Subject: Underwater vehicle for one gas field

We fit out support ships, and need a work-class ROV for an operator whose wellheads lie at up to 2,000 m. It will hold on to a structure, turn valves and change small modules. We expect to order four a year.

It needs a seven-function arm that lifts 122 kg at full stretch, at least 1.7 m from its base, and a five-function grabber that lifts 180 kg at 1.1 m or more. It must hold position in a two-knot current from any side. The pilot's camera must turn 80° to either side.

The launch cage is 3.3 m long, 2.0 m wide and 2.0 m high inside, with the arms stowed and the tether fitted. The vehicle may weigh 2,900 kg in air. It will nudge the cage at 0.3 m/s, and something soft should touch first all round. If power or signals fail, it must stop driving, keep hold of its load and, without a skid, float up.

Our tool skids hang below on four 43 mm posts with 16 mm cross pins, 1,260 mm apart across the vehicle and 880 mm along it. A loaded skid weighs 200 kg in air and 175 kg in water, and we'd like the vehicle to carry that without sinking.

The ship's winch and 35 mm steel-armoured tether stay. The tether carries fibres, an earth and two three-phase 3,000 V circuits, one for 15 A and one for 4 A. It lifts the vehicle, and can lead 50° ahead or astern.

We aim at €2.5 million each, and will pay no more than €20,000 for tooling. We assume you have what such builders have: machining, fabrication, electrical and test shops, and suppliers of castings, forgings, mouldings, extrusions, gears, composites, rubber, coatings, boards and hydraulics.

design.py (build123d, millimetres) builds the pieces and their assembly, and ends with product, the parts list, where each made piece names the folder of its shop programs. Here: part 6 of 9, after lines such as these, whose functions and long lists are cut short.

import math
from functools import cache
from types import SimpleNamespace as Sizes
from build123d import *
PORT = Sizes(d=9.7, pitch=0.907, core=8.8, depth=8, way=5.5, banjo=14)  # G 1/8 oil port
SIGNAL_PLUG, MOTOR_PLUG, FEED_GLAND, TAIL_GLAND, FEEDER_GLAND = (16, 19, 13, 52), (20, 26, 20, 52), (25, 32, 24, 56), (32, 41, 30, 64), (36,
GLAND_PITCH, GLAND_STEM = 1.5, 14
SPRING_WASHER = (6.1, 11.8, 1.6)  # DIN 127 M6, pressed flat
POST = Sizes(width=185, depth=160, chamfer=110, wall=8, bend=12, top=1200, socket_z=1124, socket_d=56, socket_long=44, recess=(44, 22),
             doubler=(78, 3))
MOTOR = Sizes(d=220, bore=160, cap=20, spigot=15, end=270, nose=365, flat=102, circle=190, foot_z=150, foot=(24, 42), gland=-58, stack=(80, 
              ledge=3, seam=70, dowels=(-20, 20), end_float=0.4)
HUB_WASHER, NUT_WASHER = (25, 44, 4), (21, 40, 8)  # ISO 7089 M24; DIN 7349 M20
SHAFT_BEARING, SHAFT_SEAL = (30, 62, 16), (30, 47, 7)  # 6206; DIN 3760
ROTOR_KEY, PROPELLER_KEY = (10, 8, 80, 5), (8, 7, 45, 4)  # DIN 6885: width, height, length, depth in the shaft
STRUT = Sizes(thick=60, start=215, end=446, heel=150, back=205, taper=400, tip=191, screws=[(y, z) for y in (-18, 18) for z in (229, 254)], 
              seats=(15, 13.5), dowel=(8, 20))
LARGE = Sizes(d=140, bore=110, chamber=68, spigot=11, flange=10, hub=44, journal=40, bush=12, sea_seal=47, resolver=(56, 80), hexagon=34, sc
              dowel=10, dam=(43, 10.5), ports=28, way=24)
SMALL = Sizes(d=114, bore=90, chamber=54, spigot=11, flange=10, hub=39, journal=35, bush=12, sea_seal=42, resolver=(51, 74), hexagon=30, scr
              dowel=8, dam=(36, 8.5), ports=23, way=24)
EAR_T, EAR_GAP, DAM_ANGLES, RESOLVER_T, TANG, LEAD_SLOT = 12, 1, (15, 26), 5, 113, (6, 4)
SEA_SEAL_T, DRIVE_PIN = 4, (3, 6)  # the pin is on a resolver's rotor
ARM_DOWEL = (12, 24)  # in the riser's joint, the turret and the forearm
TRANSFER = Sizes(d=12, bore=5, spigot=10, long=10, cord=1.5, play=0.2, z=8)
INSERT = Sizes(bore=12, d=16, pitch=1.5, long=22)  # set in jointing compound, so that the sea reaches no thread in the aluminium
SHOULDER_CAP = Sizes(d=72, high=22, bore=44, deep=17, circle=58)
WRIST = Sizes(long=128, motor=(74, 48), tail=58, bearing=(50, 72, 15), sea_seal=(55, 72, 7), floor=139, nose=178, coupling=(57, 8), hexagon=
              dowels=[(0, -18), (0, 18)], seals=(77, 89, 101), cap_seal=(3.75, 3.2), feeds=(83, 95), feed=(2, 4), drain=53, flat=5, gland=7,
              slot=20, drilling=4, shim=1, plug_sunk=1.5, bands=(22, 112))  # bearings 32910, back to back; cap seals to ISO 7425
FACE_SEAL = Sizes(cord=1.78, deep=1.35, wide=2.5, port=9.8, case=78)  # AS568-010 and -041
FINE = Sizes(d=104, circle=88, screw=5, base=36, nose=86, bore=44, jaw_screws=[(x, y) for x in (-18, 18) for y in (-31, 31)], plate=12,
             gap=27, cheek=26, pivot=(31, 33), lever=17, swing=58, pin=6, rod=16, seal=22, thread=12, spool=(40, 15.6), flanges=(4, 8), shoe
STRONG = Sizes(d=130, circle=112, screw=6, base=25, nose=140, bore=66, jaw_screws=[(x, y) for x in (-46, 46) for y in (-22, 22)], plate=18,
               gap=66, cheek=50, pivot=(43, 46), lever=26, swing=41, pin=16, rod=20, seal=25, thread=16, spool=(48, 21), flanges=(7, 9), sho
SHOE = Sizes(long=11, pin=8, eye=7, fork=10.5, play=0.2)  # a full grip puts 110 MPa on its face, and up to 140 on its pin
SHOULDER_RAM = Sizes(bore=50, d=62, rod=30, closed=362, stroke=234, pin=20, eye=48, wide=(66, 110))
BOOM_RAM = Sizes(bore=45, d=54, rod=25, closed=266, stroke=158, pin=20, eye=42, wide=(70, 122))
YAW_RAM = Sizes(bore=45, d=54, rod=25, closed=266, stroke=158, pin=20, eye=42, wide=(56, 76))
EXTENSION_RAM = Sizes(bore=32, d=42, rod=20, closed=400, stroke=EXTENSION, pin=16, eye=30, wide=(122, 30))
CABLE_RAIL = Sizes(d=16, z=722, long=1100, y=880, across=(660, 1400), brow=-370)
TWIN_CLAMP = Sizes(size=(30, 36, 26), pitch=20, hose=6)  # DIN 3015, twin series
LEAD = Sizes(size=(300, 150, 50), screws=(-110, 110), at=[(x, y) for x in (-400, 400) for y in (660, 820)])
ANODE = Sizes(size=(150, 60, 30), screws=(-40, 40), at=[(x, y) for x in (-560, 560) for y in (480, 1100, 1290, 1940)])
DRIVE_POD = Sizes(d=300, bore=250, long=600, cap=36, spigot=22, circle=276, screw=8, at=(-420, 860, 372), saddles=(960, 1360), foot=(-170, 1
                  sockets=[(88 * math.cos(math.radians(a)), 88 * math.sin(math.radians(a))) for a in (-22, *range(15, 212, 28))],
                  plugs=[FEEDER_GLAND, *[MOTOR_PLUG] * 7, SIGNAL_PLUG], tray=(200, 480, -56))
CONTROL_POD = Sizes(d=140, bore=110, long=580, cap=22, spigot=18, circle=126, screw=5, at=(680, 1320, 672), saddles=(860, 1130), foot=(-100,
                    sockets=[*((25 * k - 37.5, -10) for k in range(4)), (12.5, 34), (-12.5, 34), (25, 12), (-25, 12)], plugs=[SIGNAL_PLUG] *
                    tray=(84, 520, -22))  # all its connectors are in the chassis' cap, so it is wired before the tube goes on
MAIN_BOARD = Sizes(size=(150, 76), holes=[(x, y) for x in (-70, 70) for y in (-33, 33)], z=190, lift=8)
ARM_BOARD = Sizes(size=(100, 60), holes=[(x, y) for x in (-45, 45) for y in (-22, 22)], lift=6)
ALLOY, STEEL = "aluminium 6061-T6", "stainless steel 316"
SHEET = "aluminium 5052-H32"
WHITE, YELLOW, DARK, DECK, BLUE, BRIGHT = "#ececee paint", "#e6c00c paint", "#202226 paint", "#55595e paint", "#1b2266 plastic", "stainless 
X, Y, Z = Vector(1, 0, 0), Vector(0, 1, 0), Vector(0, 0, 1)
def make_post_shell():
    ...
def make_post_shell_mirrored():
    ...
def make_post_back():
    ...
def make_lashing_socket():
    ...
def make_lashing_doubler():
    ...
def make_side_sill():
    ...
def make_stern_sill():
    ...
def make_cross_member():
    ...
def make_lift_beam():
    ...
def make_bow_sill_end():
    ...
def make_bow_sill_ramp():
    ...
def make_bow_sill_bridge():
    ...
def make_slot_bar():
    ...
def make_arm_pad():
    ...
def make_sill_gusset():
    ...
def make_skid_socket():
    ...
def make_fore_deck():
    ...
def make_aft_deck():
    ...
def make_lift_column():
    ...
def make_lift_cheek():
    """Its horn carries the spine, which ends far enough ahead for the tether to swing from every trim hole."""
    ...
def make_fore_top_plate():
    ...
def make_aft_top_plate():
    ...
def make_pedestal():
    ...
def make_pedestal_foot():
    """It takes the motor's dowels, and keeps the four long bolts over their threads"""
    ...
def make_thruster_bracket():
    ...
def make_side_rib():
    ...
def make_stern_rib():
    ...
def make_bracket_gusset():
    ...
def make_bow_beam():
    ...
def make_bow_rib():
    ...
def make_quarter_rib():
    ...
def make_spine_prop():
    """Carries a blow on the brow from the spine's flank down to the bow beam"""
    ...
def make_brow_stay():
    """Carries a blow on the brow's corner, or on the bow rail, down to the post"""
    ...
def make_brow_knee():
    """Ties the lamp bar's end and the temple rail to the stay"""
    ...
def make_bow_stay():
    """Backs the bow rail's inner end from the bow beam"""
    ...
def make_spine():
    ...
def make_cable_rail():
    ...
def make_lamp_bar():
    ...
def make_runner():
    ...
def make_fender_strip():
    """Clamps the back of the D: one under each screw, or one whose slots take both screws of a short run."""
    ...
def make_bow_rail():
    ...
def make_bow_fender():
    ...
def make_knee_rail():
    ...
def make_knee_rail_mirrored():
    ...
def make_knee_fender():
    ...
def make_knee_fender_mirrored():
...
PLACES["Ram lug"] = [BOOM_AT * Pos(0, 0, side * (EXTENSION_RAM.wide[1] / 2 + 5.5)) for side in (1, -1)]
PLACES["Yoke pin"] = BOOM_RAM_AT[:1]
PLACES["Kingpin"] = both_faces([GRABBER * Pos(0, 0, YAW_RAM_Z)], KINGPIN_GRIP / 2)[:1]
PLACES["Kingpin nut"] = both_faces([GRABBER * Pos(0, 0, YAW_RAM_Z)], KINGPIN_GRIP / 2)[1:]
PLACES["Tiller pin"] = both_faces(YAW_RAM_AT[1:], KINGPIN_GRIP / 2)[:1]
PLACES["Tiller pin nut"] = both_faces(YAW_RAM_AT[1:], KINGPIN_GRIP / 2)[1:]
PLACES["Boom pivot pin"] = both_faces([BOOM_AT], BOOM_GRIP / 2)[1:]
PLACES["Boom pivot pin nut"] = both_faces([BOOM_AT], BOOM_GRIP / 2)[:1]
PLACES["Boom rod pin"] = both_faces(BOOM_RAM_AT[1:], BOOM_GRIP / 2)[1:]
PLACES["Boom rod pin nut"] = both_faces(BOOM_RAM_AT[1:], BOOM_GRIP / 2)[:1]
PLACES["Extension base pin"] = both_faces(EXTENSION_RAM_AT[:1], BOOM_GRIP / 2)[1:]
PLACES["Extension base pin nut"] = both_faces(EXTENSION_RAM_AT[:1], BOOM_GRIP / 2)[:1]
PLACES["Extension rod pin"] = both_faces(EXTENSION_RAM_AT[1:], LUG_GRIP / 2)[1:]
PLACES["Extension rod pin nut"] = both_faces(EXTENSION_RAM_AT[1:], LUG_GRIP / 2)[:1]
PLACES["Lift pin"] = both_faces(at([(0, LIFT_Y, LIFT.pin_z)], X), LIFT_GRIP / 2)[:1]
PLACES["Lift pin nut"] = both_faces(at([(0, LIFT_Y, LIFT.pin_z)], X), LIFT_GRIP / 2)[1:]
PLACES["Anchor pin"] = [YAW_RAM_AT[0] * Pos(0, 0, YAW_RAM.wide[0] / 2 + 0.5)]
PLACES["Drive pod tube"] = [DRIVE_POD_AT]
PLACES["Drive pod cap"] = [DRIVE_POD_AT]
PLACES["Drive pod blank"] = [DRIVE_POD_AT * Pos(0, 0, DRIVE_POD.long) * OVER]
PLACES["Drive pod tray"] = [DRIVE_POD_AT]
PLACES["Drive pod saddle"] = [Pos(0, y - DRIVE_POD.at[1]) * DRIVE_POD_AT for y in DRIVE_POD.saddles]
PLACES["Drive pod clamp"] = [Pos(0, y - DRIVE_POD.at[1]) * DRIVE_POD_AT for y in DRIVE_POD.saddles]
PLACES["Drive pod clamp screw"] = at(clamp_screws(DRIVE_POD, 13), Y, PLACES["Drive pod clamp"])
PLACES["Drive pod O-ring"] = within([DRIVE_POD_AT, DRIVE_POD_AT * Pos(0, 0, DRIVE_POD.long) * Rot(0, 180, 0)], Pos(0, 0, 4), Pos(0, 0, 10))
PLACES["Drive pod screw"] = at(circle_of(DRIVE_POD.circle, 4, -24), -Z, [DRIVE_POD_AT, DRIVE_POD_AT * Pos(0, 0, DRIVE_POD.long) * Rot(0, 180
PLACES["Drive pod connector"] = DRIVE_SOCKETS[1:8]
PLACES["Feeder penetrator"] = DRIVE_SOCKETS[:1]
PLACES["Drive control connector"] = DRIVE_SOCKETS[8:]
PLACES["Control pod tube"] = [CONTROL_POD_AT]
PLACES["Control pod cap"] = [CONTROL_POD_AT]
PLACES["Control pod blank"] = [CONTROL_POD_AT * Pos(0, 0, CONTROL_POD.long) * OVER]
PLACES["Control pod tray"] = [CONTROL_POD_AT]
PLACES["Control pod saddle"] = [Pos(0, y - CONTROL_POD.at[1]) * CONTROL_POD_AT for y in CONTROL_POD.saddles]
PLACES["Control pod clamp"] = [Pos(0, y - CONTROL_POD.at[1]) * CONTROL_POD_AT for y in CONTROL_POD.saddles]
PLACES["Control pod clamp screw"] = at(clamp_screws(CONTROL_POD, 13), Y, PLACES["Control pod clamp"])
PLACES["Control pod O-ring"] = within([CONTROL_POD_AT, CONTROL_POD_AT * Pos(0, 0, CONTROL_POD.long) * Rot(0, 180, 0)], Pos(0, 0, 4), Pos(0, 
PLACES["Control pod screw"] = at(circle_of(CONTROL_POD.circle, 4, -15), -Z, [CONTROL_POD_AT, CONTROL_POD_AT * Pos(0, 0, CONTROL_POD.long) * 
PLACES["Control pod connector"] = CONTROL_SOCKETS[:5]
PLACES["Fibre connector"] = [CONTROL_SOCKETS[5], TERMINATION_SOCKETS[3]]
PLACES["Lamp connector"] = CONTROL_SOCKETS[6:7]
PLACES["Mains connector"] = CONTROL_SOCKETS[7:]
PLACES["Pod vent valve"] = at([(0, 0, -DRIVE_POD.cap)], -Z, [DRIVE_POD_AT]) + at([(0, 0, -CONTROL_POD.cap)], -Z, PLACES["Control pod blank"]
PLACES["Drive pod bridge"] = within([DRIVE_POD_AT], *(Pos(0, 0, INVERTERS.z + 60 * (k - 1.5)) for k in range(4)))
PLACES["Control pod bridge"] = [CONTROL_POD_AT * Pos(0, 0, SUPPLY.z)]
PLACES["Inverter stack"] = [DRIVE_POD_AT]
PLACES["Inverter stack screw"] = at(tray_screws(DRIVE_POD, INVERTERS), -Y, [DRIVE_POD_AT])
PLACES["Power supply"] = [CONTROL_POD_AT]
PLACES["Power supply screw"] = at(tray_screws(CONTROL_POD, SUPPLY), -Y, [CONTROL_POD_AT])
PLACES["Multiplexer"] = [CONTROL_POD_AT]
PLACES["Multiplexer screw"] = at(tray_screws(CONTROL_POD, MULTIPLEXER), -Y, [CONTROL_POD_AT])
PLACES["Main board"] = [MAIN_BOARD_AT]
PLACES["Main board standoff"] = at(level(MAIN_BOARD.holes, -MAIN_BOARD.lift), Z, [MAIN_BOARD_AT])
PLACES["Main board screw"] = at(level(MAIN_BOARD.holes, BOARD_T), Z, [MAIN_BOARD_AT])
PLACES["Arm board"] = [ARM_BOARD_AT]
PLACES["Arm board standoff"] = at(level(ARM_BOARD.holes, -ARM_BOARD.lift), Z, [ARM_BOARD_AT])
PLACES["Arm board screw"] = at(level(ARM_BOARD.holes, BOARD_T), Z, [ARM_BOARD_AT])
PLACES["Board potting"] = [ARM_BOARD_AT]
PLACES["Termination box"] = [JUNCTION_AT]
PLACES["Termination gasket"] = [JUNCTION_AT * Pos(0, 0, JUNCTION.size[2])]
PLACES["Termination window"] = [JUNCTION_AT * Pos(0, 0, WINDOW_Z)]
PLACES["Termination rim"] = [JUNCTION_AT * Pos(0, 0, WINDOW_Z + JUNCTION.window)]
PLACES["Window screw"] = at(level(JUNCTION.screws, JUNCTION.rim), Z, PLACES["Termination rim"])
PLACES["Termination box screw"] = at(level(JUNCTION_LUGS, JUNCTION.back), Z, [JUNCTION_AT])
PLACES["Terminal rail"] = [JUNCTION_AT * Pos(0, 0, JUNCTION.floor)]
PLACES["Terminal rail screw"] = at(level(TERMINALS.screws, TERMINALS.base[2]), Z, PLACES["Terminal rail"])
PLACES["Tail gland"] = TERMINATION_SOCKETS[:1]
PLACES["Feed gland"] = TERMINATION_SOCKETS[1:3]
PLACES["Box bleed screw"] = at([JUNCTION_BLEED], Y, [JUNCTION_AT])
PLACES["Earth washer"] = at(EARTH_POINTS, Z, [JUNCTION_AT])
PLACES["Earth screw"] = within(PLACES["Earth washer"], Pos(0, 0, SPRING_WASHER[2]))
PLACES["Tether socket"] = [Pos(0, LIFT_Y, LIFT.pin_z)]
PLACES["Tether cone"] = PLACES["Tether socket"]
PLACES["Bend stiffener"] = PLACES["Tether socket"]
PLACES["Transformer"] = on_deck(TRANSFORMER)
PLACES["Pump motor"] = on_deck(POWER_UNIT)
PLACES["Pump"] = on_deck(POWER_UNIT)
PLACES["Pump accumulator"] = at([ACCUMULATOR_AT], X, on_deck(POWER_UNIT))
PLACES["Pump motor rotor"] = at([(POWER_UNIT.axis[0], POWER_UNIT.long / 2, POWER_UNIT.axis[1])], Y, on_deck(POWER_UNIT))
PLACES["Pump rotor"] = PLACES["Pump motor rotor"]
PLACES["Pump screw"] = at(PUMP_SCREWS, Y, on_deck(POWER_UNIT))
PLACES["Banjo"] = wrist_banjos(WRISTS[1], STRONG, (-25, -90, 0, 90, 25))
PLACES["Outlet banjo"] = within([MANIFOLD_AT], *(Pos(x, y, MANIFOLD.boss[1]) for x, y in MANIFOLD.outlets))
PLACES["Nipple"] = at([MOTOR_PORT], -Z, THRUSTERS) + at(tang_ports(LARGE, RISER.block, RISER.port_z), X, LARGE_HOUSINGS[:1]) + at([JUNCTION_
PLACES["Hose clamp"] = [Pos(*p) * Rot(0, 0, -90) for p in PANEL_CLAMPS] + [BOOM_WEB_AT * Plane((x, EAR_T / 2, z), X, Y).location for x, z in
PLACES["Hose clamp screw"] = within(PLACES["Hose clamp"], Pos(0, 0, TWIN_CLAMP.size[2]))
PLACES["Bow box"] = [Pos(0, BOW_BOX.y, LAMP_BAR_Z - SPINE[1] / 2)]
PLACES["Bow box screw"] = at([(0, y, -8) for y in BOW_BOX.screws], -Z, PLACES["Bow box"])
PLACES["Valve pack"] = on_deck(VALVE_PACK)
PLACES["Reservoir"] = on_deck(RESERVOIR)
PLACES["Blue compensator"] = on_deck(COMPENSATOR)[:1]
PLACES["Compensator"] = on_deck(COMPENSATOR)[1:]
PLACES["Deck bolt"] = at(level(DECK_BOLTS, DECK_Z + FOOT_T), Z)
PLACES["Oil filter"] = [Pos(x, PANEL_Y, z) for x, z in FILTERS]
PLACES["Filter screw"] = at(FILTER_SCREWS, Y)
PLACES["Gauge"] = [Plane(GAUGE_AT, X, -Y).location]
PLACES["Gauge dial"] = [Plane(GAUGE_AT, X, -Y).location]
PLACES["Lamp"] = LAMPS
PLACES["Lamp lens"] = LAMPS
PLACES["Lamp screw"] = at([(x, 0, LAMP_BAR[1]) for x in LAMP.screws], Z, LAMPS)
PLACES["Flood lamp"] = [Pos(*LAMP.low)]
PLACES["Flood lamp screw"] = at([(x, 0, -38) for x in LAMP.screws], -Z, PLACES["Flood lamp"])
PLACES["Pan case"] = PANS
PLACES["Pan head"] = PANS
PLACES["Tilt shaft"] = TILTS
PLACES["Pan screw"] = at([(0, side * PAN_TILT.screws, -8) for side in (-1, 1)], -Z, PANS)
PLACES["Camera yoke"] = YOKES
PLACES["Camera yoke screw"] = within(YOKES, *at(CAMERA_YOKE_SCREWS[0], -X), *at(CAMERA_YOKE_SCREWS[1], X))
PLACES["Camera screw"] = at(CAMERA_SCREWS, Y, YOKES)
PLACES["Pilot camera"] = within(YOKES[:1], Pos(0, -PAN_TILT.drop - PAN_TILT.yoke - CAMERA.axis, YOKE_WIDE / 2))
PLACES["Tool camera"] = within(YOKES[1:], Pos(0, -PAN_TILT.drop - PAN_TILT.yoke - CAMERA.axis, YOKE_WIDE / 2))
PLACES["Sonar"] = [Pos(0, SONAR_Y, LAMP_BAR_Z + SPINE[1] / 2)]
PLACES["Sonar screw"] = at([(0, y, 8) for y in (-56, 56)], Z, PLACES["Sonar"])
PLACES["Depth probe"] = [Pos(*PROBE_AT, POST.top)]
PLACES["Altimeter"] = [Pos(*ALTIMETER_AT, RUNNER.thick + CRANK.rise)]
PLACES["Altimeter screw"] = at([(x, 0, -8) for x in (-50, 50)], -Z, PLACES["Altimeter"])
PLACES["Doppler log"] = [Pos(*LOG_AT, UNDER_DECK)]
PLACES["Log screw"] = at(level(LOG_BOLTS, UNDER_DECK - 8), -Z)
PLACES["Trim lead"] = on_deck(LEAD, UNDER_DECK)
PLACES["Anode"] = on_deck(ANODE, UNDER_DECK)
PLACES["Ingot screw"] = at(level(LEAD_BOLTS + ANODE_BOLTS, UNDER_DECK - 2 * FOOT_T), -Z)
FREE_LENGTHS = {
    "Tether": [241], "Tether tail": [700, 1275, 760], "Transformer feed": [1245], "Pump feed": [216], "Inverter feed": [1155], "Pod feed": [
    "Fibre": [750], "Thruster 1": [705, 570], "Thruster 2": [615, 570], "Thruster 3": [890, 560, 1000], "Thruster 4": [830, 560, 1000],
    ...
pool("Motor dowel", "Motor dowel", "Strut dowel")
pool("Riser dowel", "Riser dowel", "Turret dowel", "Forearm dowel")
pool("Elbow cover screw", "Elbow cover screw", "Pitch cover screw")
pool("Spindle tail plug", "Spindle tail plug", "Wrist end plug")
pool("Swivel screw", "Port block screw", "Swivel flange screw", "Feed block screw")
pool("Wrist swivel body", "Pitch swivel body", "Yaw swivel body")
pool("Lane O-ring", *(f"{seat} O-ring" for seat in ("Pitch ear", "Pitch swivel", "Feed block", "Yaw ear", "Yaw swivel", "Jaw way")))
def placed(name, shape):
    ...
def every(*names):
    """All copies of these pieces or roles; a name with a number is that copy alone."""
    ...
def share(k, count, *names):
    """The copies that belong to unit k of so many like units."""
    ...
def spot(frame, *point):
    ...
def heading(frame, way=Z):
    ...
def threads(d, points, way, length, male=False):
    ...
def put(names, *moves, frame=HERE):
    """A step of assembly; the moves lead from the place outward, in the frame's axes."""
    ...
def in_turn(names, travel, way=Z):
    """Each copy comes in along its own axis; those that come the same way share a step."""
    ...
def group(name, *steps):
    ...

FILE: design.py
def vane_steps(name, size, k, *fittings):
    """Builds vane actuator k of that size in the named housing."""
    housing, shaft = ((LARGE_HOUSINGS, LARGE_SHAFTS) if size == "Large" else (SMALL_HOUSINGS, SMALL_SHAFTS))

    def own(*parts):
        return share(k, 2, *(f"{size} {part}" for part in parts))

    def fit(copies, travel):
        return put(copies, travel * Z, frame=housing[k])
    return [*(group(f"{name} cap {j + 1}", put(own("vane cap")[j]), *(fit(own(part)[j], way) for part in ("cap O-ring", "vane bush", "shaft seal")))
              for j, way in enumerate((-20, 20))),
            group(f"{name} dam", put(own("dam")), put(own("dam seal"), 40 * Y, frame=housing[k]), fit(own("dam dowel"), 90)),
            group(f"{name} shaft", put(own("vane shaft")), put(own("vane seal"), 40 * X, frame=shaft[k])),
            group(name, put(f"{name.capitalize()} housing"), *in_turn(fittings, 20), fit(f"@{name} cap 2", -40),
                  fit(f"@{name} dam", 100), fit(f"@{name} shaft", 130), fit(f"@{name} cap 1", 60),
                  *in_turn(own("cap screw"), 40),
                  put(own("resolver rotor", "resolver stator"), 30 * Z, frame=PLACES[f"{size} resolver rotor"][k]),
                  *in_turn(own("sea seal", "thrust washer"), 30))]


def wrist_steps(name, k, *plugs):
    """Builds wrist k from its housing to the jaw's body; the grabber's own pieces carry its name."""
    def own(part):
        return share(k, 2, part) if f"Grabber {part[0].lower()}{part[1:]}" not in PLACES else every(f"Grabber {part[0].lower()}{part[1:]}" if k else part)

    def fit(copies, travel):
        return put(copies, travel * Z, frame=WRISTS[k])
    bearings = own("Wrist bearing inner ring") + own("Wrist bearing outer ring")
    return [group(f"{name} spindle", put(own("Spindle")), *in_turn(own("Spindle oil plug") + own("Spindle tail plug") + own("Coupling dowel"), 20),
                  fit(own("Wrist sea seal"), -90), fit(bearings[1::2], -80), *(fit(ring, -60) for ring in own("Feed seal"))),
            group(f"{name} piston", put(own("Piston")), fit(own("Piston O-ring"), -20)),
            group(f"{name} gland", put(own("Jaw body")), fit(own("Gland O-ring"), -20), fit(own("Rod seal"), -20)),
            group(name, put(own("Wrist housing")), *in_turn(plugs, 20), fit(f"@{name} spindle", 90), fit(bearings[::2], -90), fit(own("Bearing shim"), -70),
                  fit(own("Coupling"), -70), fit(own("Coupling screw"), -80),
                  fit(f"@{name} piston", 60), fit(f"@{name} gland", 80), fit(own("Jaw screw"), 100), fit(own("Spool"), 80))]


def roll_motor_steps(motor, unit, k):
    """Bolts the motor onto its seals in wrist k's base, and slides the roll unit over it."""
    return [put(copies, 70 * Z, frame=WRISTS[k])
            for copies in (share(k, 2, "Port O-ring", "Case O-ring"), [motor, f"{motor} shaft"], share(k, 2, "Roll motor screw"), f"@{unit}")]


def swivel_steps(name, k):
    """The ported ear with its rings, and the swivel's body on its port block, for the pitch or the yaw."""
    return [group(f"{name.lower()} ear", put(f"Ported ear-{k + 1}"), *in_turn(f"{name} ear O-ring", 10)),
            group(f"{name.lower()} swivel", put(f"Port block-{k + 1}"), *in_turn(f"{name} swivel O-ring", 10), *in_turn(f"{name} swivel body", 20, -X),
                  *in_turn(share(k, 3, "Swivel flange screw"), 30))]


def pod_steps(name, valve, sockets, *inside):
    pod, frame, rings = name.lower(), PLACES[f"{name} tube"][0], every(f"{name} O-ring")
    return [group(f"{pod} chassis", put(f"{name} cap-1"), put(f"{name} tray", 30 * Z, frame=frame), put(f"{name} bridge", -80 * Y, frame=frame),
                  *(put(ring, 600 * Z, frame=frame) for ring in rings[:2]), *in_turn([f"{name} connector", *sockets], 30), *inside),
            group(f"{pod} blank", put(f"{name} blank"), *(put(ring, -30 * Z, frame=frame) for ring in rings[2:])),
            group(pod, put(f"@{pod} chassis"), put(f"{name} tube", 600 * Z, frame=frame), put(f"@{pod} blank", 40 * Z, frame=frame),
                  *in_turn([f"{name} screw", valve], 60))]


def place_of(copy):
    name, number = every(copy)[0].rsplit("-", 1)
    return PLACES[name][int(number) - 1]


def outlet(copy, point, way, by="mould"):
    """Where a cable or hose leaves a piece, in that piece's own axes."""
    return {"on": every(copy)[0], "by": by, "at": spot(place_of(copy), *point), "out": heading(place_of(copy), Vector(way).normalized())}


def port(copy, point, way):
    return outlet(copy, point, way, "fitting")


def fitting(copy, on):
    """A hose's end on a banjo or nipple that is screwed into that piece."""
    mouth = ((0, 0, NIPPLE_HIGH), Z) if "Nipple" in copy else ((PORT.banjo / 2, 0, PORT.banjo / 2 - 1), X)
    return {**port(copy, *mouth), "on": every(on)[0], "drawn": copy}


def threaded_first(end):
    return {**end, "fitted_in_place": True}


def later(end, step):
    return {**end, "after": every(step)[-1]}


def plug(copy, size=SIGNAL_PLUG):
    return outlet(copy, (0, 0, size[3]), Z)


def pigtail(copy):
    return outlet(copy, (0, 0, -GLAND_STEM), -Z, "lead")


def socket(board, reference):
    return {"board": f"{board} board-1", "ref": reference, "keyed": "numbered sleeve"}


def rail_tie(k, along, angle, cable):
    """A tie on cable rail k, that far from its middle; the cable lies at that angle from the rail's top."""
    frame = PLACES["Cable rail"][k - 1]
    way = Vector(heading(frame))
    side = Z.rotate(Axis((0, 0, 0), way), angle) * (CABLE_RAIL.d + cable.d) / 2
    return {"tie": f"Cable rail-{k}", "at": spot(Pos(side) * frame, 0, 0, along), "along": heading(frame)}


def clamped(k, side):
    frame = PLACES["Hose clamp"][k]
    return {"by": f"Hose clamp-{k + 1}", "at": spot(frame, 0, side * TWIN_CLAMP.pitch / 2, TWIN_CLAMP.size[2] / 2), "along": heading(frame, X)}


def harness(name, cable, start, *way, after=None, **words):
    """One cable, hose or loom, from its start by way of holds and points to its end."""
    lengths, holds = iter(FREE_LENGTHS.get(name, [0] * 9)), {}
    via = ["a", next(lengths)]
    for stop in way[:-1]:
        if isinstance(stop, dict):
            holds[f"h{len(holds) + 1}"] = stop
            via += [f"h{len(holds)}", next(lengths)]
        else:
            via.append(list(stop))
    made = {"name": name, "ends": {"a": start, "b": way[-1]}, "holds": holds, "runs": [{"via": via + ["b"], **words}],
            **({"after": every(after)[0]} if after else {})}
    if cable.d is None:
        return {**made, "wires": [[net, f"a.{pin}", f"b.{pin}", f"{cable.kind} {colour}", amps] for pin, (net, colour, amps) in enumerate(cable.cores, 1)]}
    cores = {"cores": [[net, str(pin), str(pin), colour, amps] for pin, (net, colour, amps) in enumerate(cable.cores, 1)]} if cable.cores else {}
    return {**made, "cables": [{"kind": cable.kind, "d": cable.d, "from": "a", "to": "b", **cores}]}


def cable(kind, d=None, cores=()):
    """Without a diameter: single wires of that size."""
    return Sizes(kind=kind, d=d, cores=cores)


def phases(name, amps):
    return [(f"{name}_{phase}", colour, amps) for phase, colour in zip("UVW", ("brown", "black", "grey"))]


def bus(rail, amps, pair=""):
    return [(rail, "red", amps), ("GND", "black", amps), (f"{pair}A", "white", 0.05), (f"{pair}B", "green", 0.05)]


def ethernet(port, amps):
    """Power and two pairs, to that port of the bow box's switch."""
    pairs = [(f"ETH{port}_{wire}", colour, 0.05) for wire, colour in (("TXP", "white"), ("TXN", "green"), ("RXP", "yellow"), ("RXN", "orange"))]
    return cable("6x0.25 screened robot cable, black", 5.5, bus("+24V_MUX", amps)[:2] + pairs)


if __name__ == "__main__":
    assembly = Compound(children=[
        *placed("Post shell", make_post_shell()),  # Post shell
        *placed("Post shell mirrored", make_post_shell_mirrored()),  # Post shell mirrored
        *placed("Post back", make_post_back()),  # Post back
        *placed("Lashing socket", make_lashing_socket()),  # Lashing socket
        *placed("Lashing doubler", make_lashing_doubler()),  # Lashing doubler
        *placed("Side sill", make_side_sill()),  # Side sill
        *placed("Stern sill", make_stern_sill()),  # Stern sill
        *placed("Cross member", make_cross_member()),  # Cross member
        *placed("Lift beam", make_lift_beam()),  # Lift beam
        *placed("Bow sill end", make_bow_sill_end()),  # Bow sill end
        *placed("Bow sill ramp", make_bow_sill_ramp()),  # Bow sill ramp
        *placed("Bow sill bridge", make_bow_sill_bridge()),  # Bow sill bridge
        *placed("Slot bar", make_slot_bar()),  # Slot bar
        *placed("Arm pad", make_arm_pad()),  # Arm pad
        *placed("Sill gusset", make_sill_gusset()),  # Sill gusset
        *placed("Fore deck", make_fore_deck()),  # Fore deck
        *placed("Aft deck", make_aft_deck()),  # Aft deck
        *placed("Skid socket", make_skid_socket()),  # Skid socket
        *placed("Lift column", make_lift_column()),  # Lift column
        *placed("Lift cheek", make_lift_cheek()),  # Lift cheek
        *placed("Fore top plate", make_fore_top_plate()),  # Fore top plate
        *placed("Aft top plate", make_aft_top_plate()),  # Aft top plate
        *placed("Pedestal", make_pedestal()),  # Pedestal
        *placed("Pedestal foot", make_pedestal_foot()),  # Pedestal foot
        *placed("Thruster bracket", make_thruster_bracket()),  # Thruster bracket
        *placed("Side rib", make_side_rib()),  # Side rib
        *placed("Stern rib", make_stern_rib()),  # Stern rib
        *placed("Bracket gusset", make_bracket_gusset()),  # Bracket gusset
        *placed("Bow beam", make_bow_beam()),  # Bow beam
        *placed("Bow rib", make_bow_rib()),  # Bow rib
        *placed("Quarter rib", make_quarter_rib()),  # Quarter rib
        *placed("Brow stay", make_brow_stay()),  # Brow stay
        *placed("Bow stay", make_bow_stay()),  # Bow stay
        *placed("Brow knee", make_brow_knee()),  # Brow knee
        *placed("Spine", make_spine()),  # Spine
        *placed("Spine prop", make_spine_prop()),  # Spine prop
        *placed("Cable rail", make_cable_rail()),  # Cable rail
        *placed("Lamp bar", make_lamp_bar()),  # Lamp bar
        *placed("Termination bracket", make_termination_bracket()),  # Termination bracket
        *placed("Filter panel", make_filter_panel()),  # Filter panel
        *placed("Gauge stand", make_gauge_stand()),  # Gauge stand
        *placed("Guard rail", make_guard_rail()),  # Guard rail
        *placed("Bow rail", make_bow_rail()),  # Bow rail
        *placed("Bow fender", make_bow_fender()),  # Bow fender
        *placed("Knee rail", make_knee_rail()),  # Knee rail
        *placed("Knee fender", make_knee_fender()),  # Knee fender
        *placed("Knee rail mirrored", make_knee_rail_mirrored()),  # Knee rail mirrored
        *placed("Knee fender mirrored", make_knee_fender_mirrored()),  # Knee fender mirrored
        *placed("Cheek rail", make_cheek_rail()),  # Cheek rail
        *placed("Cheek fender", make_cheek_fender()),  # Cheek fender
        *placed("Flare rail", make_flare_rail()),  # Flare rail
        *placed("Flare fender", make_flare_fender()),  # Flare fender
        *placed("Side rail", make_side_rail()),  # Side rail
        *placed("Side fender", make_side_fender()),  # Side fender
        *placed("Quarter rail", make_quarter_rail()),  # Quarter rail
        *placed("Quarter fender", make_quarter_fender()),  # Quarter fender
        *placed("Stern rail", make_stern_rail()),  # Stern rail
        *placed("Stern fender", make_stern_fender()),  # Stern fender
        *placed("Brow rail", make_brow_rail()),  # Brow rail
        *placed("Brow fender", make_brow_fender()),  # Brow fender
        *placed("Temple rail", make_temple_rail()),  # Temple rail
        *placed("Temple fender", make_temple_fender()),  # Temple fender
        *placed("Fender strip", make_fender_strip()),  # Fender strip
        *placed("Fender tip", make_fender_tip()),  # Fender tip
        *placed("Fender screw", cap_screw(10, 30)),  # Fender screw
        *placed("Lashing plug", cap_screw(20, 25)),  # Lashing plug
        *placed("Runner", make_runner()),  # Runner
        *placed("Runner sleeve", make_limiter_sleeve()),  # Runner sleeve
        *placed("Runner screw", cap_screw(8, 25)),  # Runner screw
        *placed("Bow top foam", make_bow_top_foam()),  # Bow top foam
        *placed("Aft top foam", make_aft_top_foam()),  # Aft top foam
        *placed("Chin foam", make_chin_foam()),  # Chin foam
        *placed("Fender foam", make_fender_foam()),  # Fender foam
        *placed("Bow top foam mirrored", make_bow_top_foam_mirrored()),  # Bow top foam mirrored
        *placed("Aft top foam mirrored", make_aft_top_foam_mirrored()),  # Aft top foam mirrored
        *placed("Chin foam mirrored", make_chin_foam_mirrored()),  # Chin foam mirrored
        *placed("Fender foam mirrored", make_fender_foam_mirrored()),  # Fender foam mirrored
        *placed("Panel foam", make_panel_foam()),  # Panel foam
        *placed("End foam", make_end_foam()),  # End foam
        *placed("Keel foam", make_keel_foam()),  # Keel foam
        *placed("Keel foam mirrored", make_keel_foam_mirrored()),  # Keel foam mirrored
        *placed("White foam", make_white_foam()),  # White foam
        *placed("Side panel", make_side_panel()),  # Side panel
        *placed("Flare panel", make_flare_panel()),  # Flare panel
        *placed("Cheek panel", make_cheek_panel()),  # Cheek panel
        *placed("Short tie rod", threaded_rod(20, 510)),  # Short tie rod
        *placed("Long tie rod", threaded_rod(20, 745)),  # Long tie rod
        *placed("Foam washer", make_foam_washer()),  # Foam washer
        *placed("Tie nut", lock_nut(20)),  # Tie nut
        *placed("Stern foam bolt", cap_screw(20, 180)),  # Stern foam bolt
        *placed("Motor housing", make_motor_housing()),  # Motor housing
        *placed("Motor back cap", make_motor_back_cap()),  # Motor back cap
        *placed("Motor nose", make_motor_nose()),  # Motor nose
        *placed("Propeller shaft", make_propeller_shaft()),  # Propeller shaft
        *placed("Propeller", make_propeller()),  # Propeller
        *placed("Duct", make_duct()),  # Duct
        *placed("Duct strut", make_duct_strut()),  # Duct strut
        *placed("Stator", make_stator()),  # Stator
        *placed("Rotor", make_rotor()),  # Rotor
        *placed("Rotor key", parallel_key(ROTOR_KEY)),  # Rotor key
        *placed("Rotor circlip", make_circlip()),  # Rotor circlip
        *placed("Propeller key", parallel_key(PROPELLER_KEY)),  # Propeller key
        *placed("Shaft bearing inner ring", inner_ring(*SHAFT_BEARING)),  # Shaft bearing inner ring
        *placed("Shaft bearing outer ring", outer_ring(*SHAFT_BEARING)),  # Shaft bearing outer ring
        *placed("Shaft seal", ring(*SHAFT_SEAL)),  # Shaft seal
        *placed("Motor O-ring", o_ring(MOTOR.bore, 3)),  # Motor O-ring
        *placed("Motor cap screw", cap_screw(8, 25)),  # Motor cap screw
        *placed("Bleed screw", cap_screw(8, 10)),  # Bleed screw
        *placed("Motor dowel", dowel(*STRUT.dowel)),  # Motor dowel
        *placed("Hub washer", ring(*HUB_WASHER)),  # Hub washer
        *placed("Propeller washer", ring(*NUT_WASHER)),  # Propeller washer
        *placed("Propeller nut", lock_nut(20)),  # Propeller nut
        *placed("Strut screw", cap_screw(10, 45)),  # Strut screw
        *placed("Duct screw", cap_screw(8, 20)),  # Duct screw
        *placed("Pedestal bolt", cap_screw(12, 280)),  # Pedestal bolt
        *placed("Bracket bolt", cap_screw(12, 35)),  # Bracket bolt
        *placed("Motor connector", connector(MOTOR_PLUG)),  # Motor connector
        *placed("Large vane cap", make_large_vane_cap()),  # Large vane cap
        *placed("Large vane shaft", make_large_vane_shaft()),  # Large vane shaft
        *placed("Large vane seal", make_large_vane_seal()),  # Large vane seal
        *placed("Large dam", make_large_dam()),  # Large dam
        *placed("Large dam seal", make_large_dam_seal()),  # Large dam seal
        *placed("Large dam dowel", dowel(10, 80)),  # Large dam dowel
        *placed("Large cap O-ring", o_ring(LARGE.bore, 3)),  # Large cap O-ring
        *placed("Large shaft seal", shaft_seal(LARGE)),  # Large shaft seal
        *placed("Large cap screw", cap_screw(6, 16)),  # Large cap screw
        *placed("Large vane bush", ring(LARGE.journal + 0.06, LARGE.hub + 0.08, LARGE.bush)),  # Large vane bush
        *placed("Large resolver rotor", resolver_rotor(LARGE)),  # Large resolver rotor
        *placed("Large resolver stator", outer_ring(*LARGE.resolver, RESOLVER_T - 0.5)),  # Large resolver stator
        *placed("Large sea seal", ring(LARGE.journal, LARGE.sea_seal, SEA_SEAL_T)),  # Large sea seal
        *placed("Large thrust washer", make_large_thrust_washer()),  # Large thrust washer
        *placed("Small vane cap", make_small_vane_cap()),  # Small vane cap
        *placed("Small vane shaft", make_small_vane_shaft()),  # Small vane shaft
        *placed("Small vane seal", make_small_vane_seal()),  # Small vane seal
        *placed("Small dam", make_small_dam()),  # Small dam
        *placed("Small dam seal", make_small_dam_seal()),  # Small dam seal
        *placed("Small dam dowel", dowel(8, 70)),  # Small dam dowel
        *placed("Small cap O-ring", o_ring(SMALL.bore, 3)),  # Small cap O-ring
        *placed("Small shaft seal", shaft_seal(SMALL)),  # Small shaft seal
        *placed("Small cap screw", cap_screw(5, 16)),  # Small cap screw
        *placed("Small vane bush", ring(SMALL.journal + 0.06, SMALL.hub + 0.08, SMALL.bush)),  # Small vane bush
        *placed("Small resolver rotor", resolver_rotor(SMALL)),  # Small resolver rotor
        *placed("Small resolver stator", outer_ring(*SMALL.resolver, RESOLVER_T - 0.5)),  # Small resolver stator
        *placed("Small sea seal", ring(SMALL.journal, SMALL.sea_seal, SEA_SEAL_T)),  # Small sea seal
        *placed("Small thrust washer", make_small_thrust_washer()),  # Small thrust washer
        *placed("Azimuth housing", make_azimuth_housing()),  # Azimuth housing
        *placed("Elbow housing", make_elbow_housing()),  # Elbow housing
        *placed("Pitch housing", make_pitch_housing()),  # Pitch housing
        *placed("Yaw housing", make_yaw_housing()),  # Yaw housing
        *placed("Yaw oil plug", oil_plug(5)),  # Yaw oil plug
        *placed("Arm foot", make_arm_foot()),  # Arm foot
        *placed("Arm foot bolt", cap_screw(12, 35)),  # Arm foot bolt
        *placed("Riser insert", ring(INSERT.bore, INSERT.d, INSERT.long)),  # Riser insert
        *placed("Riser bolt", cap_screw(12, 70)),  # Riser bolt
        *placed("Riser dowel", pull_dowel(*ARM_DOWEL)),  # Riser dowel
        *placed("Turret top", make_turret_top()),  # Turret top
        *placed("Turret bottom", make_turret_bottom()),  # Turret bottom
        *placed("Turret cheek", make_turret_cheek()),  # Turret cheek
        *placed("Turret screw", button_screw(8, 30)),  # Turret screw
        *placed("Turret pin", make_turret_pin()),  # Turret pin
        *placed("Shoulder pin", make_shoulder_pin()),  # Shoulder pin
        *placed("Upper arm pin", make_upper_arm_pin()),  # Upper arm pin
        *placed("Upper arm nut", lock_nut(16)),  # Upper arm nut
        *placed("Upper arm port plate", make_upper_arm_port_plate()),  # Upper arm port plate
        *placed("Upper arm starboard plate", make_upper_arm_starboard_plate()),  # Upper arm starboard plate
        *placed("Back web", make_back_web()),  # Back web
        *placed("Belly web", make_belly_web()),  # Belly web
        *placed("Web screw", cap_screw(6, 20)),  # Web screw
        *placed("Shoulder bush", make_pivot_bush()),  # Shoulder bush
        *placed("Shoulder cap", make_shoulder_cap()),  # Shoulder cap
        *placed("Shoulder cap screw", cap_screw(4, 25)),  # Shoulder cap screw
        *placed("Shoulder resolver rotor", inner_ring(12, SHOULDER_CAP.bore, 10)),  # Shoulder resolver rotor
        *placed("Shoulder resolver stator", outer_ring(12, SHOULDER_CAP.bore, 10)),  # Shoulder resolver stator
        *placed("Forearm", make_forearm()),  # Forearm
        *placed("Forearm screw", button_screw(8, 16)),  # Forearm screw
        *placed("Forearm hatch", make_forearm_hatch()),  # Forearm hatch
        *placed("Hatch screw", button_screw(4, 8)),  # Hatch screw
        *placed("Elbow cover", make_elbow_cover()),  # Elbow cover
        *placed("Elbow cover screw", cap_screw(5, 20)),  # Elbow cover screw
        *placed("Upper arm cover", make_upper_arm_cover()),  # Upper arm cover
        *placed("Upper arm cover screw", cap_screw(5, 12)),  # Upper arm cover screw
        *placed("Wrist ear", make_wrist_ear()),  # Wrist ear
        *placed("Ear screw", cap_screw(6, 16)),  # Ear screw
        *placed("Ear dowel", dowel(10, 20)),  # Ear dowel
        *placed("Ported ear", make_ported_ear()),  # Ported ear
        *placed("Port block", make_port_block()),  # Port block
        *placed("Swivel screw", cap_screw(4, 20)),  # Swivel screw
        *placed("Lane O-ring", make_lane_ring()),  # Lane O-ring
        *placed("Wrist swivel body", make_wrist_swivel_body()),  # Wrist swivel body
        *placed("Pitch swivel stem", make_pitch_swivel_stem()),  # Pitch swivel stem
        *placed("Yaw swivel stem", make_yaw_swivel_stem()),  # Yaw swivel stem
        *placed("Yaw feed block", make_yaw_feed_block()),  # Yaw feed block
        *placed("Pitch cover", make_pitch_cover()),  # Pitch cover
        *placed("Valve box", make_valve_box()),  # Valve box
        *placed("Valve box screw", cap_screw(6, 20)),  # Valve box screw
        *placed("Forearm manifold", make_forearm_manifold()),  # Forearm manifold
        *placed("Manifold screw", button_screw(6, 16)),  # Manifold screw
        *placed("Elbow tube", make_elbow_tube()),  # Elbow tube
        *placed("Pitch tube", make_pitch_tube()),  # Pitch tube
        *placed("Tube O-ring", o_ring(TRANSFER.spigot, TRANSFER.cord)),  # Tube O-ring

        *placed("Swivel body", make_swivel_body()),  # Swivel body
        *placed("Swivel stem", make_swivel_stem()),  # Swivel stem
        *placed("Shoulder cylinder barrel", ram_barrel(SHOULDER_RAM, 0)),  # Shoulder cylinder barrel
        *placed("Shoulder cylinder rod", ram_rod(SHOULDER_RAM)),  # Shoulder cylinder rod
        *placed("Boom cylinder barrel", ram_barrel(BOOM_RAM, -1)),  # Boom cylinder barrel
        *placed("Boom cylinder rod", ram_rod(BOOM_RAM)),  # Boom cylinder rod
        *placed("Yaw cylinder barrel", ram_barrel(YAW_RAM, -1)),  # Yaw cylinder barrel
        *placed("Yaw cylinder rod", ram_rod(YAW_RAM)),  # Yaw cylinder rod
        *placed("Extension cylinder barrel", ram_barrel(EXTENSION_RAM, 1)),  # Extension cylinder barrel
        *placed("Extension cylinder rod", ram_rod(EXTENSION_RAM)),  # Extension cylinder rod
        *placed("Wrist base", make_wrist_base()),  # Wrist base
        *placed("Wrist housing", make_wrist_housing()),  # Wrist housing
        *placed("Spindle", make_spindle()),  # Spindle
        *placed("Piston", make_piston()),  # Piston
        *placed("Piston O-ring", o_ring(FINE.bore, 3)),  # Piston O-ring
        *placed("Rod seal", ring(FINE.rod - 1, FINE.seal, WRIST.rod_seal)),  # Rod seal
        *placed("Spool", make_spool()),  # Spool
        *placed("Jaw body", make_jaw_body()),  # Jaw body
        *placed("Wrist screw", cap_screw(5, 25)),  # Wrist screw
        *placed("Jaw screw", cap_screw(5, 25)),  # Jaw screw
        *placed("Gland O-ring", o_ring(FINE.bore, 2.25)),  # Gland O-ring
        *placed("Grabber wrist base", make_grabber_wrist_base()),  # Grabber wrist base
        *placed("Grabber wrist housing", make_grabber_wrist_housing()),  # Grabber wrist housing
        *placed("Grabber spindle", make_grabber_spindle()),  # Grabber spindle
        *placed("Grabber piston", make_grabber_piston()),  # Grabber piston
        *placed("Grabber piston O-ring", o_ring(STRONG.bore, 3)),  # Grabber piston O-ring
        *placed("Grabber rod seal", ring(STRONG.rod - 1, STRONG.seal, WRIST.rod_seal)),  # Grabber rod seal
        *placed("Grabber spool", make_grabber_spool()),  # Grabber spool
        *placed("Grabber jaw body", make_grabber_jaw_body()),  # Grabber jaw body
        *placed("Grabber wrist screw", cap_screw(6, 25)),  # Grabber wrist screw
        *placed("Grabber jaw screw", cap_screw(6, 25)),  # Grabber jaw screw
        *placed("Grabber gland O-ring", o_ring(STRONG.bore, 2.25)),  # Grabber gland O-ring
        *placed("Roll motor", roll_motor(resolver=True)),  # Roll motor
        *placed("Roll motor shaft", make_roll_motor_shaft()),  # Roll motor shaft
        *placed("Grabber roll motor", roll_motor(resolver=False)),  # Grabber roll motor
        *placed("Grabber roll motor shaft", make_roll_motor_shaft()),  # Grabber roll motor shaft
        *placed("Roll motor screw", cap_screw(6, 50)),  # Roll motor screw
        *placed("Port O-ring", face_ring(FACE_SEAL.port - FACE_SEAL.cord)),  # Port O-ring
        *placed("Case O-ring", face_ring(FACE_SEAL.case)),  # Case O-ring
        *placed("Bearing shim", make_bearing_shim()),  # Bearing shim
        *placed("Coupling", make_coupling()),  # Coupling
        *placed("Coupling screw", cap_screw(5, 12)),  # Coupling screw
        *placed("Coupling dowel", dowel(8, 16)),  # Coupling dowel
        *placed("Wrist bearing inner ring", inner_ring(*WRIST.bearing, taper=True)),  # Wrist bearing inner ring
        *placed("Wrist bearing outer ring", outer_ring(*WRIST.bearing, taper=True)),  # Wrist bearing outer ring
        *placed("Feed seal", ring(WRIST.bearing[0] - 2 * WRIST.cap_seal[0], WRIST.bearing[0] + 1, 2.8)),  # Feed seal
        *placed("Wrist sea seal", ring(*WRIST.sea_seal)),  # Wrist sea seal
        *placed("Wrist oil plug", oil_plug(4)),  # Wrist oil plug
        *placed("Spindle oil plug", oil_plug(5)),  # Spindle oil plug
        *placed("Spindle tail plug", oil_plug(8)),  # Spindle tail plug
        *placed("Jaw crank", make_jaw_crank()),  # Jaw crank
        *placed("Jaw shoe", make_jaw_shoe()),  # Jaw shoe
        *placed("Jaw shoe pin", dowel(SHOE.pin, FINE.shoe_pin)),  # Jaw shoe pin
        *placed("Jaw idler", make_jaw_idler()),  # Jaw idler
        *placed("Finger", make_finger()),  # Finger
        *placed("Jaw pivot pin", dowel(6, 50)),  # Jaw pivot pin
        *placed("Finger pin", dowel(6, 40)),  # Finger pin
        *placed("Claw", make_claw()),  # Claw
        *placed("Claw spacer", make_claw_spacer()),  # Claw spacer
        *placed("Claw shoe", make_claw_shoe()),  # Claw shoe
        *placed("Claw shoe pin", dowel(SHOE.pin, STRONG.shoe_pin)),  # Claw shoe pin
        *placed("Claw pin", make_claw_pin()),  # Claw pin
        *placed("Grabber foot", make_grabber_foot()),  # Grabber foot
        *placed("Grabber horn", make_grabber_horn()),  # Grabber horn
        *placed("Anchor post", make_anchor_post()),  # Anchor post
        *placed("Grabber foot bolt", cap_screw(12, 30)),  # Grabber foot bolt
        *placed("Yoke plate", make_yoke_plate()),  # Yoke plate
        *placed("Yoke cheek", make_yoke_cheek()),  # Yoke cheek
        *placed("Kingpin bush", make_pivot_bush()),  # Kingpin bush
        *placed("Boom bush", make_pivot_bush()),  # Boom bush
        *placed("Boom plate", make_boom_plate()),  # Boom plate
        *placed("Boom plate mirrored", make_boom_plate_mirrored()),  # Boom plate mirrored
        *placed("Boom web", make_boom_web()),  # Boom web
        *placed("Boom tie", make_boom_tie()),  # Boom tie
        *placed("Boom screw", cap_screw(6, 20)),  # Boom screw
        *placed("Boom guide", make_boom_guide()),  # Boom guide
        *placed("Guide liner", make_guide_liner()),  # Guide liner
        *placed("Guide screw", button_screw(8, 30)),  # Guide screw
        *placed("Inner boom", make_inner_boom()),  # Inner boom
        *placed("Ram lug", make_ram_lug()),  # Ram lug
        *placed("Yoke pin", make_yoke_pin()),  # Yoke pin
        *placed("Kingpin", make_kingpin()),  # Kingpin
        *placed("Kingpin nut", lock_nut(20)),  # Kingpin nut
        *placed("Tiller pin", make_tiller_pin()),  # Tiller pin
        *placed("Tiller pin nut", lock_nut(16)),  # Tiller pin nut
        *placed("Boom pivot pin", make_boom_pivot_pin()),  # Boom pivot pin
        *placed("Boom pivot pin nut", lock_nut(20)),  # Boom pivot pin nut
        *placed("Boom rod pin", make_boom_rod_pin()),  # Boom rod pin
        *placed("Boom rod pin nut", lock_nut(16)),  # Boom rod pin nut
        *placed("Extension base pin", make_extension_base_pin()),  # Extension base pin
        *placed("Extension base pin nut", lock_nut(12)),  # Extension base pin nut
        *placed("Extension rod pin", make_extension_rod_pin()),  # Extension rod pin
        *placed("Extension rod pin nut", lock_nut(12)),  # Extension rod pin nut
        *placed("Lift pin", make_lift_pin()),  # Lift pin
        *placed("Lift pin nut", lock_nut(24)),  # Lift pin nut
        *placed("Anchor pin", make_anchor_pin()),  # Anchor pin
        *placed("Drive pod tube", make_drive_pod_tube()),  # Drive pod tube
        *placed("Drive pod cap", make_drive_pod_cap()),  # Drive pod cap
        *placed("Drive pod blank", make_drive_pod_blank()),  # Drive pod blank
        *placed("Drive pod tray", make_drive_pod_tray()),  # Drive pod tray
        *placed("Drive pod saddle", make_drive_pod_saddle()),  # Drive pod saddle
        *placed("Drive pod clamp", make_drive_pod_clamp()),  # Drive pod clamp
        *placed("Drive pod clamp screw", cap_screw(8, 30)),  # Drive pod clamp screw
        *placed("Drive pod O-ring", o_ring(DRIVE_POD.bore, 3)),  # Drive pod O-ring
        *placed("Drive pod screw", cap_screw(8, 40)),  # Drive pod screw
        *placed("Drive pod connector", connector(MOTOR_PLUG)),  # Drive pod connector
        *placed("Feeder penetrator", connector(FEEDER_GLAND)),  # Feeder penetrator
        *placed("Drive control connector", connector(SIGNAL_PLUG)),  # Drive control connector
        *placed("Control pod tube", make_control_pod_tube()),  # Control pod tube
        *placed("Control pod cap", make_control_pod_cap()),  # Control pod cap
        *placed("Control pod blank", make_control_pod_blank()),  # Control pod blank
        *placed("Control pod tray", make_control_pod_tray()),  # Control pod tray
        *placed("Control pod saddle", make_control_pod_saddle()),  # Control pod saddle
        *placed("Control pod clamp", make_control_pod_clamp()),  # Control pod clamp
        *placed("Control pod clamp screw", cap_screw(8, 30)),  # Control pod clamp screw
        *placed("Control pod O-ring", o_ring(CONTROL_POD.bore, 3)),  # Control pod O-ring
        *placed("Control pod screw", cap_screw(5, 25)),  # Control pod screw
        *placed("Control pod connector", connector(SIGNAL_PLUG)),  # Control pod connector
        *placed("Fibre connector", connector(SIGNAL_PLUG)),  # Fibre connector
        *placed("Lamp connector", connector(SIGNAL_PLUG)),  # Lamp connector
        *placed("Mains connector", connector(SIGNAL_PLUG)),  # Mains connector
        *placed("Pod vent valve", make_pod_vent_valve()),  # Pod vent valve
        *placed("Drive pod bridge", make_drive_pod_bridge()),  # Drive pod bridge
        *placed("Control pod bridge", make_control_pod_bridge()),  # Control pod bridge
        *placed("Inverter stack", tray_unit(DRIVE_POD, INVERTERS)),  # Inverter stack
        *placed("Inverter stack screw", cap_screw(6, 16)),  # Inverter stack screw
        *placed("Power supply", tray_unit(CONTROL_POD, SUPPLY)),  # Power supply
        *placed("Power supply screw", cap_screw(4, 12)),  # Power supply screw
        *placed("Multiplexer", tray_unit(CONTROL_POD, MULTIPLEXER)),  # Multiplexer
        *placed("Multiplexer screw", cap_screw(4, 12)),  # Multiplexer screw
        *placed("Main board", make_main_board()),  # Main board
        *placed("Main board standoff", standoff(MAIN_BOARD.lift)),  # Main board standoff
        *placed("Main board screw", cap_screw(3, 6)),  # Main board screw
        *placed("Arm board", make_arm_board()),  # Arm board
        *placed("Arm board standoff", standoff(ARM_BOARD.lift)),  # Arm board standoff
        *placed("Arm board screw", cap_screw(3, 6)),  # Arm board screw
        *placed("Board potting", make_board_potting()),  # Board potting
        *placed("Termination box", make_termination_box()),  # Termination box
        *placed("Termination gasket", make_termination_gasket()),  # Termination gasket
        *placed("Termination window", make_termination_window()),  # Termination window
        *placed("Termination rim", make_termination_rim()),  # Termination rim
        *placed("Window screw", cap_screw(6, 30)),  # Window screw
        *placed("Termination box screw", cap_screw(8, 25)),  # Termination box screw
        *placed("Terminal rail", make_terminal_rail()),  # Terminal rail
        *placed("Terminal rail screw", cap_screw(5, 16)),  # Terminal rail screw
        *placed("Tail gland", connector(TAIL_GLAND)),  # Tail gland
        *placed("Feed gland", connector(FEED_GLAND)),  # Feed gland
        *placed("Box bleed screw", cap_screw(8, 10)),  # Box bleed screw
        *placed("Earth washer", ring(*SPRING_WASHER)),  # Earth washer
        *placed("Earth screw", cap_screw(6, 12)),  # Earth screw
        *placed("Tether socket", make_tether_socket()),  # Tether socket
        *placed("Tether cone", make_tether_cone()),  # Tether cone
        *placed("Bend stiffener", make_bend_stiffener()),  # Bend stiffener
        *placed("Transformer", make_transformer()),  # Transformer
        *placed("Pump motor", make_pump_motor()),  # Pump motor
        *placed("Pump", make_pump()),  # Pump
        *placed("Pump accumulator", make_pump_accumulator()),  # Pump accumulator
        *placed("Pump motor rotor", make_pump_motor_rotor()),  # Pump motor rotor
        *placed("Pump rotor", make_pump_rotor()),  # Pump rotor
        *placed("Pump screw", cap_screw(12, 60)),  # Pump screw
        *placed("Banjo", make_banjo()),  # Banjo
        *placed("Outlet banjo", make_banjo()),  # Outlet banjo
        *placed("Nipple", nipple(PORT.d, PORT.depth - 1, 3)),  # Nipple
        *placed("Hose clamp", make_hose_clamp()),  # Hose clamp
        *placed("Hose clamp screw", cap_screw(6, 35)),  # Hose clamp screw
        *placed("Bow box", make_bow_box()),  # Bow box
        *placed("Bow box screw", cap_screw(6, 16)),  # Bow box screw
        *placed("Valve pack", make_valve_pack()),  # Valve pack
        *placed("Reservoir", make_reservoir()),  # Reservoir
        *placed("Blue compensator", make_compensator()),  # Blue compensator
        *placed("Compensator", make_compensator()),  # Compensator
        *placed("Deck bolt", hex_bolt(10, 20)),  # Deck bolt
        *placed("Oil filter", make_oil_filter()),  # Oil filter
        *placed("Filter screw", cap_screw(8, 25)),  # Filter screw
        *placed("Gauge", make_gauge()),  # Gauge
        *placed("Gauge dial", make_gauge_dial()),  # Gauge dial
        *placed("Lamp", make_lamp()),  # Lamp
        *placed("Lamp lens", make_lamp_lens()),  # Lamp lens
        *placed("Lamp screw", cap_screw(6, 70)),  # Lamp screw
        *placed("Flood lamp", make_flood_lamp()),  # Flood lamp
        *placed("Flood lamp screw", cap_screw(6, 50)),  # Flood lamp screw
        *placed("Pan case", make_pan_case()),  # Pan case
        *placed("Pan head", make_pan_head()),  # Pan head
        *placed("Tilt shaft", make_tilt_shaft()),  # Tilt shaft
        *placed("Pan screw", cap_screw(6, 16)),  # Pan screw
        *placed("Camera yoke", make_camera_yoke()),  # Camera yoke
        *placed("Camera yoke screw", cap_screw(5, 10)),  # Camera yoke screw
        *placed("Camera screw", cap_screw(5, 10)),  # Camera screw
        *placed("Pilot camera", make_camera()),  # Pilot camera
        *placed("Tool camera", make_camera()),  # Tool camera
        *placed("Sonar", make_sonar()),  # Sonar
        *placed("Sonar screw", cap_screw(6, 16)),  # Sonar screw
        *placed("Depth probe", make_depth_probe()),  # Depth probe
        *placed("Altimeter", make_altimeter()),  # Altimeter
        *placed("Altimeter screw", cap_screw(6, 16)),  # Altimeter screw
        *placed("Doppler log", make_doppler_log()),  # Doppler log
        *placed("Log screw", cap_screw(10, 20)),  # Log screw
        *placed("Trim lead", ingot(LEAD)),  # Trim lead
        *placed("Anode", ingot(ANODE)),  # Anode
        *placed("Ingot screw", cap_screw(10, 30)),  # Ingot screw
    ])

    pieces = {
        "Post shell": {"folder": "post_shell", "material": SHEET, "finish": WHITE},
        "Post shell mirrored": {"folder": "post_shell_mirrored", "material": SHEET, "finish": WHITE},
        "Post back": {"folder": "post_back", "material": SHEET, "finish": WHITE},
        "Lashing socket": {"folder": "lashing_socket", "material": ALLOY, "finish": "grey paint", "threads": threads(20, [(0, 0, -POST.recess[1])], -Z, 22)},
        "Lashing doubler": {"folder": "lashing_doubler", "material": SHEET, "finish": WHITE},
        "Side sill": {"folder": "side_sill", "material": ALLOY, "finish": WHITE},
        "Stern sill": {"folder": "stern_sill", "material": ALLOY, "finish": WHITE},
        "Cross member": {"folder": "cross_member", "material": ALLOY, "finish": WHITE},
        "Lift beam": {"folder": "lift_beam", "material": ALLOY, "finish": WHITE},
        "Bow sill end": {"folder": "bow_sill_end", "material": ALLOY, "finish": WHITE},
        "Bow sill ramp": {"folder": "bow_sill_ramp", "material": ALLOY, "finish": WHITE},
        "Bow sill bridge": {"folder": "bow_sill_bridge", "material": ALLOY, "finish": WHITE},
        "Slot bar": {"folder": "slot_bar", "material": ALLOY, "finish": WHITE},
        "Arm pad": {"folder": "arm_pad", "material": SHEET, "finish": DARK},
        "Sill gusset": {"folder": "sill_gusset", "material": SHEET, "finish": WHITE},
        "Fore deck": {"folder": "fore_deck", "material": SHEET, "finish": DECK},
        "Aft deck": {"folder": "aft_deck", "material": SHEET, "finish": DECK},
        "Skid socket": {"folder": "skid_socket", "material": ALLOY, "finish": WHITE},
        "Lift column": {"folder": "lift_column", "material": ALLOY, "finish": DARK},
        "Lift cheek": {"folder": "lift_cheek", "material": ALLOY, "finish": WHITE},
        "Fore top plate": {"folder": "fore_top_plate", "material": SHEET, "finish": YELLOW},
        "Aft top plate": {"folder": "aft_top_plate", "material": SHEET, "finish": YELLOW},
        "Pedestal": {"folder": "pedestal", "material": ALLOY, "finish": YELLOW},
        "Pedestal foot": {"folder": "pedestal_foot", "material": SHEET, "finish": YELLOW},
        "Thruster bracket": {"folder": "thruster_bracket", "material": SHEET, "finish": DARK},
        "Side rib": {"folder": "side_rib", "material": SHEET, "finish": DARK},
        "Stern rib": {"folder": "stern_rib", "material": SHEET, "finish": DARK},
        "Bracket gusset": {"folder": "bracket_gusset", "material": SHEET, "finish": DARK},
        "Bow beam": {"folder": "bow_beam", "material": ALLOY, "finish": YELLOW},
        "Bow rib": {"folder": "bow_rib", "material": ALLOY, "finish": YELLOW},
        "Quarter rib": {"folder": "quarter_rib", "material": ALLOY, "finish": YELLOW},
        "Brow stay": {"folder": "brow_stay", "material": SHEET, "finish": YELLOW},
        "Bow stay": {"folder": "bow_stay", "material": SHEET, "finish": YELLOW},
        "Brow knee": {"folder": "brow_knee", "material": SHEET, "finish": DARK},
        "Spine": {"folder": "spine", "material": ALLOY, "finish": DARK},
        "Spine prop": {"folder": "spine_prop", "material": ALLOY, "finish": DARK},
        "Cable rail": {"folder": "cable_rail", "material": ALLOY, "finish": DARK},
        "Lamp bar": {"folder": "lamp_bar", "material": ALLOY, "finish": DARK},
        "Termination bracket": {"folder": "termination_bracket", "material": SHEET, "finish": DARK},
        "Filter panel": {"folder": "filter_panel", "material": SHEET, "finish": DARK},
        "Gauge stand": {"folder": "gauge_stand", "material": SHEET, "finish": DARK},
